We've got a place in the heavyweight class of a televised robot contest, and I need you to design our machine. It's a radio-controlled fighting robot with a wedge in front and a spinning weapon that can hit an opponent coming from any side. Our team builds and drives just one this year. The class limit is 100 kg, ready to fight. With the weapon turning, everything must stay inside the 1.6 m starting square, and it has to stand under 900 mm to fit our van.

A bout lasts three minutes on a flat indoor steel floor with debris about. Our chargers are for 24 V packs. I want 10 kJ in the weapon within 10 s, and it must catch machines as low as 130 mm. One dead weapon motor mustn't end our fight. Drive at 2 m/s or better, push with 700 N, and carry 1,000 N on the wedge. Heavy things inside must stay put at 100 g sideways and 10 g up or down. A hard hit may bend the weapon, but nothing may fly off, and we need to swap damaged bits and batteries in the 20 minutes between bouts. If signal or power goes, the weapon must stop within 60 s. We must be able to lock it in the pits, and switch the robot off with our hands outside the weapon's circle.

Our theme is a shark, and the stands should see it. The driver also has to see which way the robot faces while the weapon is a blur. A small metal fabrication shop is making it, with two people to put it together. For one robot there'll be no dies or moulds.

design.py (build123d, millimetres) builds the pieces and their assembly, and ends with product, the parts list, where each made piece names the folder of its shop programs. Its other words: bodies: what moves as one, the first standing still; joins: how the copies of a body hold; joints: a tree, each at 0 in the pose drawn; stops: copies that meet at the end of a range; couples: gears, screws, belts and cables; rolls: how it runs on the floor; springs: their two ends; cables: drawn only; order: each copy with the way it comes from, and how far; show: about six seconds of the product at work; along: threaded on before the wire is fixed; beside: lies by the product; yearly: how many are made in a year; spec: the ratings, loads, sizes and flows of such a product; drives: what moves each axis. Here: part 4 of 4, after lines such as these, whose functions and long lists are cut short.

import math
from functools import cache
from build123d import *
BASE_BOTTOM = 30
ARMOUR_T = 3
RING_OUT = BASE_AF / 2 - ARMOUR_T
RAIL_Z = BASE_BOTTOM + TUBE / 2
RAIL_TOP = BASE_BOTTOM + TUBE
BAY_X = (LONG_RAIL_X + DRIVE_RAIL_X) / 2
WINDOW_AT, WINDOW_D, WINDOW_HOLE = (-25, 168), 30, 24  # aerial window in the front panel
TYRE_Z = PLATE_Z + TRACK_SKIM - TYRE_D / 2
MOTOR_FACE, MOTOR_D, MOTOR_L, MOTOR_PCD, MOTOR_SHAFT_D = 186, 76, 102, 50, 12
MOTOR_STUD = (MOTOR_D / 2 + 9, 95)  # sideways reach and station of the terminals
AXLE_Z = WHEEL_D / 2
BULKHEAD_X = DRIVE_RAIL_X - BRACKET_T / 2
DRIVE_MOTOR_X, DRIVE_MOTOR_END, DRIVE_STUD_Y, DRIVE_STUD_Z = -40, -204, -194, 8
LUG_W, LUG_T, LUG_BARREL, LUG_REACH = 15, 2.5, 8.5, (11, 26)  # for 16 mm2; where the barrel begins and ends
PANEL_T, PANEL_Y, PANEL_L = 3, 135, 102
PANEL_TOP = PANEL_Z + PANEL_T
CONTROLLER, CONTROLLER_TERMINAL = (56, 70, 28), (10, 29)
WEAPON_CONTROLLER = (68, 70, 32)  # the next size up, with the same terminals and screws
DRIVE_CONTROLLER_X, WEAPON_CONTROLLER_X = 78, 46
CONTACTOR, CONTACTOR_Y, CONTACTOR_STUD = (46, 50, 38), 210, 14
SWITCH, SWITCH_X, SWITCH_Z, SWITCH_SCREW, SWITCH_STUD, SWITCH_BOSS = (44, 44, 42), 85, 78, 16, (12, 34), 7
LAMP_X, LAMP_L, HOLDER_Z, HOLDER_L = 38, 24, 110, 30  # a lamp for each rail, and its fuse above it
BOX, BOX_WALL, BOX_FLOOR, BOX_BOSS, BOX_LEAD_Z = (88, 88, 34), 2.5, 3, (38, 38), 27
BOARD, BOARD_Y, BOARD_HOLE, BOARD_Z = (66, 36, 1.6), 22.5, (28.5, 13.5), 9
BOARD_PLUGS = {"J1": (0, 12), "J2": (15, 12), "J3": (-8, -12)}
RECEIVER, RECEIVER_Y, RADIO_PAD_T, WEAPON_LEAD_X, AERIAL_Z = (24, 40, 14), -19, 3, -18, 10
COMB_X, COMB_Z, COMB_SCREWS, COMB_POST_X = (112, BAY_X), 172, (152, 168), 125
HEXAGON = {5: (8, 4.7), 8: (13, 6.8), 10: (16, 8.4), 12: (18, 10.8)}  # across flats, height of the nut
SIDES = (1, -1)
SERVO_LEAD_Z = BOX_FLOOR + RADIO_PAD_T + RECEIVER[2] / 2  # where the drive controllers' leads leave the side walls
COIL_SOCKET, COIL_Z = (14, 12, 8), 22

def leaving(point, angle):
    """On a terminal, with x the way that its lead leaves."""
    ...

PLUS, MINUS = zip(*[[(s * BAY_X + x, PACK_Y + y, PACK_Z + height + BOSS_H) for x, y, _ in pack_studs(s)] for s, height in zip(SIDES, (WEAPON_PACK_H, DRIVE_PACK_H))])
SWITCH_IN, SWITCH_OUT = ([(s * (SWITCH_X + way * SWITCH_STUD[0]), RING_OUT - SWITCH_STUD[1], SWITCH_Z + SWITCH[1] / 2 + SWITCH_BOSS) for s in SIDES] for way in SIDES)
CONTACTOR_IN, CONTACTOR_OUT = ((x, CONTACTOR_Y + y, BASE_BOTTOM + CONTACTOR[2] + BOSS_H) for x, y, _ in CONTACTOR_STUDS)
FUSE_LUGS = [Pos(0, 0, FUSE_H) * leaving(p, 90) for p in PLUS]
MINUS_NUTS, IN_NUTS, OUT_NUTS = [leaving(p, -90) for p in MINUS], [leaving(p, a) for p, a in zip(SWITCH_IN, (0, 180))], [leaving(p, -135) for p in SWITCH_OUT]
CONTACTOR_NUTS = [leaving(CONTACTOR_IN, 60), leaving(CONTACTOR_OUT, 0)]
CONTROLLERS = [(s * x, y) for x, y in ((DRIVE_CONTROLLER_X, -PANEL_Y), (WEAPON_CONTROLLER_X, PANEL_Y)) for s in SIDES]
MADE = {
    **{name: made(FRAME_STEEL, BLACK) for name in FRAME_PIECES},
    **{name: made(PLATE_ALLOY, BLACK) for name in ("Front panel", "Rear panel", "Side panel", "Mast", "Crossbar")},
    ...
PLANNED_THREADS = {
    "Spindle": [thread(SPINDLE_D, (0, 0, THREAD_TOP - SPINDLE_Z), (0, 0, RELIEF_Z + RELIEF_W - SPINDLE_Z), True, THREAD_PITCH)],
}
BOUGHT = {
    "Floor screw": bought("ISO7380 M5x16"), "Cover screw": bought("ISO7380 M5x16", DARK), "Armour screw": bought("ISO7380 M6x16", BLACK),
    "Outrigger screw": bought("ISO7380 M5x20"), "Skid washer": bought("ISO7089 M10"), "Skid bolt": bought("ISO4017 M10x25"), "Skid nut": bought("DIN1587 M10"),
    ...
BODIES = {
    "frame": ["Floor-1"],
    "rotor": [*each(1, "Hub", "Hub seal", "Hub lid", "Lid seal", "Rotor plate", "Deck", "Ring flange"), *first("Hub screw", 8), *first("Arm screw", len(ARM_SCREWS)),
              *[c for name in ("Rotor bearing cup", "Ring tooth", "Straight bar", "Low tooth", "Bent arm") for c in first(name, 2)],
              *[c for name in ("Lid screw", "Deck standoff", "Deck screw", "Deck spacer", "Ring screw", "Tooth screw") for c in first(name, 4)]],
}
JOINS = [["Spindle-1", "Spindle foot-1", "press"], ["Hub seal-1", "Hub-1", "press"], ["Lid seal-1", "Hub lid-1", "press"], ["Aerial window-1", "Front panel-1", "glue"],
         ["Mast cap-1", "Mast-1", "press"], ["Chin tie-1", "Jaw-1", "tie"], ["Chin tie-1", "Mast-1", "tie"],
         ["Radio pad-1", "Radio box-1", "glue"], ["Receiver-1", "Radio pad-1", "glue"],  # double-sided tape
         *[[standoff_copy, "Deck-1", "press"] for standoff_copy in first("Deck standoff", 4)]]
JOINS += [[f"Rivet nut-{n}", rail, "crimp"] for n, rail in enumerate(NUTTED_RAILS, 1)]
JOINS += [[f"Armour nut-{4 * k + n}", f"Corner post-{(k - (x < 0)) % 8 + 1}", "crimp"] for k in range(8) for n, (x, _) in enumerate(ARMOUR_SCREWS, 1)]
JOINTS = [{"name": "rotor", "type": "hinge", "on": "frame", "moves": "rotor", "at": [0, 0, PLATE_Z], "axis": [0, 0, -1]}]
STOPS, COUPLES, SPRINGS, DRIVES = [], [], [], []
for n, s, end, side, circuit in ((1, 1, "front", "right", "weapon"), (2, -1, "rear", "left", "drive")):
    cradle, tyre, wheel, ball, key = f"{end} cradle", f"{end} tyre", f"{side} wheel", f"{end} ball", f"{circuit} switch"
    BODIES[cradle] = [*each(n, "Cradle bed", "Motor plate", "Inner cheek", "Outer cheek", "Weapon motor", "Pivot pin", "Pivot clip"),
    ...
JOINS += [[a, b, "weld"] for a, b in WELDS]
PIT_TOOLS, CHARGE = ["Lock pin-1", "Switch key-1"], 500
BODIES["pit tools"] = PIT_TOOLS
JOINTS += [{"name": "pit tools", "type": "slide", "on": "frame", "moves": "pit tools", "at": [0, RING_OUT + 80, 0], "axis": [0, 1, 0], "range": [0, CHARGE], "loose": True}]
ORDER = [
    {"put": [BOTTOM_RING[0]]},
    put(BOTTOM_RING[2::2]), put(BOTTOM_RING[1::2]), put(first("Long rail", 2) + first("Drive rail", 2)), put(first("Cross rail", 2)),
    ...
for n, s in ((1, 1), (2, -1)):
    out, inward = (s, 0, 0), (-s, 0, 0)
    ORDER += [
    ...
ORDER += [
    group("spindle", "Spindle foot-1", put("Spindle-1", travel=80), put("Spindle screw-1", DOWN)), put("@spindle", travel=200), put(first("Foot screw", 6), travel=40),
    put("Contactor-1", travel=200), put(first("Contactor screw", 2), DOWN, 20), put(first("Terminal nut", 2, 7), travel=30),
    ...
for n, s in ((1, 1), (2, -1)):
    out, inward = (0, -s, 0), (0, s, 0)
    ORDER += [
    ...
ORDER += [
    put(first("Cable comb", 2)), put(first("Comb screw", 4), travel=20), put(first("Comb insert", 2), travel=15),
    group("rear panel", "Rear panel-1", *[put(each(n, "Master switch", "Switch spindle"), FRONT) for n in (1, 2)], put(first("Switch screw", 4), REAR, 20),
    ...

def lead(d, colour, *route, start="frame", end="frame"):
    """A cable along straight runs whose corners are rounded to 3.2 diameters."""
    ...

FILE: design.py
def out_of(place, reach=HEXAGON[8][0] / 2):
    """A point on the lead that leaves a terminal; at the nut, if no reach is given."""
    return tuple((place * Pos(reach, 0, LUG_BARREL / 2 + 0.2)).position)


def screw_of(controller, end, pole, y=0, z=0):
    """The top of a controller's terminal, or a point beside it. end: 1 for the supply, -1 for the motor; pole: 1 for plus."""
    middle, size = CONTROLLERS[controller], CONTROLLER if controller in (RIGHT, LEFT) else WEAPON_CONTROLLER
    return middle[0] + pole * CONTROLLER_TERMINAL[0], middle[1] + end * (CONTROLLER_TERMINAL[1] + y), PANEL_TOP + size[2] + 8 + z


def side_of(controller, end, pole, run=0):
    return screw_of(controller, end, pole, 4.5 + run, -3)


def above(point, z):
    return point[0], point[1], z


MAIN, BRANCH, SIGNAL, WIRE = 8, 7, 2.5, 1.8  # silicone cable, outside diameters: 16 mm2, 10 mm2, two or three cores of 0.34 mm2, one of 0.75 mm2
RIGHT, LEFT, FRONT_MOTOR, REAR_MOTOR = range(4)  # the controllers
DRIVE_STUD_X = BULKHEAD_X + DRIVE_MOTOR_X - MOTOR_D / 2 - 7
STUD_X, STUD_Y = MOTOR_STUD
PIN_X = 1.25  # half the pitch of a plug
BOARD_TOP, LEAD_Z, LOW_Z = PANEL_TOP + BOARD_Z + BOARD[2], PANEL_TOP + BOX_LEAD_Z, RAIL_Z
PLUG = {name: (x, y + BOARD_Y - PANEL_Y) for name, (x, y) in BOARD_PLUGS.items()}
RADIO_Y, RECEIVER_TOP = RECEIVER_Y - PANEL_Y, PANEL_TOP + BOX_FLOOR + RADIO_PAD_T + RECEIVER[2]
LAMP_Y, HOLDER_Y = (RING_OUT + ARMOUR_T - length for length in (LAMP_L, HOLDER_L))

# Each fuse sits on its pack's plus terminal, under a lug and an insulating nut, and clears a short within a second. Their colours tell the two ratings apart.
# Drive rail: left pack, 24 V, 7.2 Ah, 200 A drive fuse, left master switch, 16 mm2 to the two front controllers (120 A, 300 A peak each), 10 mm2 pairs to the
#   gearmotors (44 A each at wheel slip, 155 A stalled on this pack). The fans are fed inside their controllers.
# Weapon rail: right pack, 24 V, 9.6 Ah, slow 300 A main fuse, right master switch, contactor, 16 mm2 to the two weapon controllers (200 A, 400 A peak each),
#   10 mm2 pairs to the weapon motors. It carries 240 to 400 A for the whole of each start.
#   Each motor's plus stud is the one on its spring's side, so that both tyres drive the rotor the same way.
#   These controllers are set to 200 A and, by the motor's voltage, to 600 rpm; they cut out after 2 s of stall, and brake the rotor to rest in 12 s.
#   Each folds its current back when its heat model of the winding reaches 200 C: after many starts, or on one motor, the rotor turns on at a lower speed.
#   At 600 rpm each motor takes 66 A and loses 280 W, and the pack gives 95 A: 4.8 Ah a bout, and 0.45 Ah more for each start from rest, of 7.7 Ah usable.
# Lamps: a 2 A panel fuse, 50 mm of 2.5 mm2 from each switch's output, guards all thin wire. Each feeds its rail's lamp, and the left one the failsafe board too.
# Radio rail: 5 V, 0.2 A, from the board's regulator, so that it is on with the drive rail. Channels 1 and 2 go to the drive controllers, 4 to both weapon
#   controllers, and 3 to the board, which holds the contactor's coil (0.2 A). The rotor runs only while controllers and contactor both allow it.
#   Without a signal the controllers brake, and the contactor drops once the rotor has had its 12 s; unbraked, the rotor stops in 35 s.
# The two master switches are the stop: each cuts its rail, and the drive switch drops the contactor too. There are no encoders or sensors.
# The packs are charged outside the robot. Leads are tied to the combs and rails; plugs, ties, spring washers and all lugs but the fuses' are left out
CABLES = [
    *[lead(MAIN, "red", out_of(plus, LUG_REACH[1]), out_of(plus, 54), out_of(switch, 68), out_of(switch)) for plus, switch in zip(FUSE_LUGS, IN_NUTS)],
    # drive rail
    lead(MAIN, "red", out_of(OUT_NUTS[1]), out_of(OUT_NUTS[1], 50), (-COMB_X[0], 235, COMB_Z), (-COMB_X[0], -50, COMB_Z), above(screw_of(LEFT, 1, 1), COMB_Z), screw_of(LEFT, 1, 1)),
    lead(MAIN, "black", out_of(MINUS_NUTS[1]), out_of(MINUS_NUTS[1], 56), (-BAY_X, 40, COMB_Z), (-BAY_X, -65, COMB_Z), above(screw_of(LEFT, 1, -1), COMB_Z - 12), screw_of(LEFT, 1, -1)),
    *[lead(MAIN, colour, side_of(LEFT, 1, pole), above(side_of(LEFT, 1, pole, run), z), above(side_of(RIGHT, 1, pole, run), z), side_of(RIGHT, 1, pole))
      for colour, pole, run, z in (("red", 1, 30, 139), ("black", -1, 45, 128))],
    *[lead(BRANCH, colour, side_of(k, -1, s * pole), above(side_of(k, -1, s * pole, 26), AXLE_Z + 18 + z), (s * DRIVE_STUD_X, DRIVE_STUD_Y, AXLE_Z + z))
      for k, s in zip((RIGHT, LEFT), SIDES) for colour, pole, z in (("red", 1, DRIVE_STUD_Z), ("black", -1, -DRIVE_STUD_Z))],
    # weapon rail
    lead(MAIN, "red", out_of(OUT_NUTS[0]), out_of(OUT_NUTS[0], 42), out_of(CONTACTOR_NUTS[0], 46), out_of(CONTACTOR_NUTS[0])),
    lead(MAIN, "red", out_of(CONTACTOR_NUTS[1]), out_of(CONTACTOR_NUTS[1], 56), side_of(FRONT_MOTOR, 1, 1, 28), side_of(FRONT_MOTOR, 1, 1)),
    lead(MAIN, "red", out_of(leaving(CONTACTOR_OUT, 165)), out_of(leaving(CONTACTOR_OUT, 165), 56), (-66, 210, 160), above(screw_of(REAR_MOTOR, 1, 1), 160), screw_of(REAR_MOTOR, 1, 1)),
    lead(MAIN, "black", out_of(MINUS_NUTS[0]), out_of(MINUS_NUTS[0], 54), above(screw_of(FRONT_MOTOR, 1, -1), 160), screw_of(FRONT_MOTOR, 1, -1)),
    lead(MAIN, "black", side_of(FRONT_MOTOR, 1, -1), (15, 176, 130), (-38, 176, 130), side_of(REAR_MOTOR, 1, -1)),
    lead(BRANCH, "red", side_of(FRONT_MOTOR, -1, 1), side_of(FRONT_MOTOR, -1, 1, 22), (80, 48, COMB_Z - 10), (BAY_X, 35, COMB_Z), (BAY_X, -STUD_Y, COMB_Z), (STUD_X, -STUD_Y, TYRE_Z), end="front cradle"),
    lead(BRANCH, "black", side_of(FRONT_MOTOR, -1, -1), side_of(FRONT_MOTOR, -1, -1, 45), (COMB_X[0], 22, COMB_Z), (COMB_X[0], -66, COMB_Z), (2 - STUD_X, -66, TYRE_Z), (2 - STUD_X, 4 - STUD_Y, TYRE_Z), end="front cradle"),
    lead(BRANCH, "red", side_of(REAR_MOTOR, -1, 1), side_of(REAR_MOTOR, -1, 1, 35), (2 - STUD_X, 66, TYRE_Z), (2 - STUD_X, STUD_Y - 4, TYRE_Z), end="rear cradle"),
    lead(BRANCH, "black", side_of(REAR_MOTOR, -1, -1), side_of(REAR_MOTOR, -1, -1, 45), (0, 62, 140), (STUD_X - 2, 66, TYRE_Z), (STUD_X - 2, STUD_Y - 4, TYRE_Z), end="rear cradle"),
    # panel fuses and lamps
    *[lead(3, "red", (x - s * 4, y, z + 12), (s * LAMP_X, y - 8, z + 12), (s * LAMP_X, HOLDER_Y, HOLDER_Z)) for s, (x, y, z) in zip(SIDES, SWITCH_OUT)],
    *[lead(WIRE, "red", (s * (LAMP_X - 6), 330, HOLDER_Z), (s * 22, 330, HOLDER_Z), (s * 22, 316, SWITCH_Z + 14), (s * LAMP_X, 316, SWITCH_Z + 3), (s * LAMP_X, LAMP_Y, SWITCH_Z + 3)) for s in SIDES],
    *[lead(WIRE, "black", (s * LAMP_X, LAMP_Y, SWITCH_Z - 3), (s * LAMP_X, 292, SWITCH_Z - 3), (x, 284, RAIL_TOP + 15), (x, 254, z + 12), (x, y + 4, z + 12)) for s, (x, y, z) in zip(SIDES, MINUS)],
    # failsafe board: supply and coil
    lead(WIRE, "red", (-LAMP_X - 6, 330, HOLDER_Z), (-54, 330, HOLDER_Z), (-54, 305, LOW_Z), (-54, -79, LOW_Z), (-PIN_X, -79, LOW_Z), (-PIN_X, -79, LEAD_Z), (-PIN_X, PLUG["J1"][1], LEAD_Z), (-PIN_X, PLUG["J1"][1], BOARD_TOP)),
    lead(WIRE, "black", (PIN_X, PLUG["J1"][1], BOARD_TOP), (PIN_X, PLUG["J1"][1], LEAD_Z), (PIN_X, -78, LEAD_Z), (8, -80, 128), (50, -80, 128), (56, -106, 126), (DRIVE_CONTROLLER_X - 14.5, -106, 126)),
    lead(SIGNAL, "blue", (*PLUG["J2"], BOARD_TOP), (*PLUG["J2"], LEAD_Z), (PLUG["J2"][0], -78, LEAD_Z), (PLUG["J2"][0], -78, LOW_Z), (54, -60, LOW_Z), (54, 130, LOW_Z), (0, 160, BASE_BOTTOM + COIL_Z),
         (0, CONTACTOR_Y - (CONTACTOR[1] + COIL_SOCKET[1]) / 2, BASE_BOTTOM + COIL_Z)),
    # radio
    *[lead(SIGNAL, "white", *[(s * x, RADIO_Y, PANEL_TOP + SERVO_LEAD_Z) for x in (RECEIVER[0] / 2, DRIVE_CONTROLLER_X - CONTROLLER[0] / 2)]) for s in SIDES],
    lead(SIGNAL, "white", (PLUG["J3"][0], RADIO_Y + 12, RECEIVER_TOP), (PLUG["J3"][0], RADIO_Y + 12, LEAD_Z + 2), (*PLUG["J3"], LEAD_Z + 2), (*PLUG["J3"], BOARD_TOP)),
    lead(SIGNAL, "white", (-8, RADIO_Y, RECEIVER_TOP), (-8, RADIO_Y, LEAD_Z + 2), (WEAPON_LEAD_X, RADIO_Y + 15, LEAD_Z), (WEAPON_LEAD_X, -72, LEAD_Z), (-42, -40, LEAD_Z), (-42, 40, LEAD_Z), (0, 85, LEAD_Z),
         (0, PANEL_Y, LEAD_Z - 10), (WEAPON_CONTROLLER[0] / 2 - WEAPON_CONTROLLER_X, PANEL_Y, LEAD_Z - 10)),
    lead(SIGNAL, "white", *[(s * (WEAPON_CONTROLLER_X - WEAPON_CONTROLLER[0] / 2), PANEL_Y + 5, LEAD_Z - 10) for s in SIDES]),
    lead(WIRE, "grey", (0, RADIO_Y - RECEIVER[1] / 2, PANEL_TOP + AERIAL_Z), (0, -300, PANEL_TOP + AERIAL_Z), (WINDOW_AT[0], -312, WINDOW_AT[1] - 4), (WINDOW_AT[0], -RING_OUT - 0.2, WINDOW_AT[1] - 4)),  # aerial
]

product = {
    "name": "Heavyweight combat robot",
    "yearly": 1,
    "pieces": {**{name: {"folder": name.lower().replace(" ", "_"), **piece, **({"threads": PLANNED_THREADS[name]} if name in PLANNED_THREADS else {})} for name, piece in MADE.items()}, **BOUGHT},
    "bodies": BODIES,
    "joins": JOINS,
    "joints": JOINTS,
    "stops": STOPS,
    "couples": COUPLES,
    "springs": SPRINGS,
    "drives": DRIVES,
    "rolls": {"along": [0, -1, 0], "wheels": [["right wheel", "Wheel tyre-1"], ["left wheel", "Wheel tyre-2"], ["front ball", "Caster ball-1"], ["rear ball", "Caster ball-2"]]},
    "beside": PIT_TOOLS,
    "cables": CABLES,
    "order": ORDER,
    "show": [{"move": {"rotor": 180}, "seconds": 1.5}, {"move": {"rotor": 1080, "roll": CHARGE, "pit tools": CHARGE}, "seconds": 2.5, "steady": True},
             {"move": {"rotor": 1800, "roll": 0, "pit tools": 0}, "seconds": 2, "steady": True}],
    # The mass is an estimate, just under the 100 kg limit of the class. A bout lasts three minutes.
    "spec": {"grams": 98000, "volts": 24, "run_hours": 0.05,
             "loads": [{"on": "Wedge-1", "newtons": 1000, "way": [0, 0, -1]}, {"joint": "right wheel", "newton_metres": 35}, {"joint": "left wheel", "newton_metres": 35}]},
}
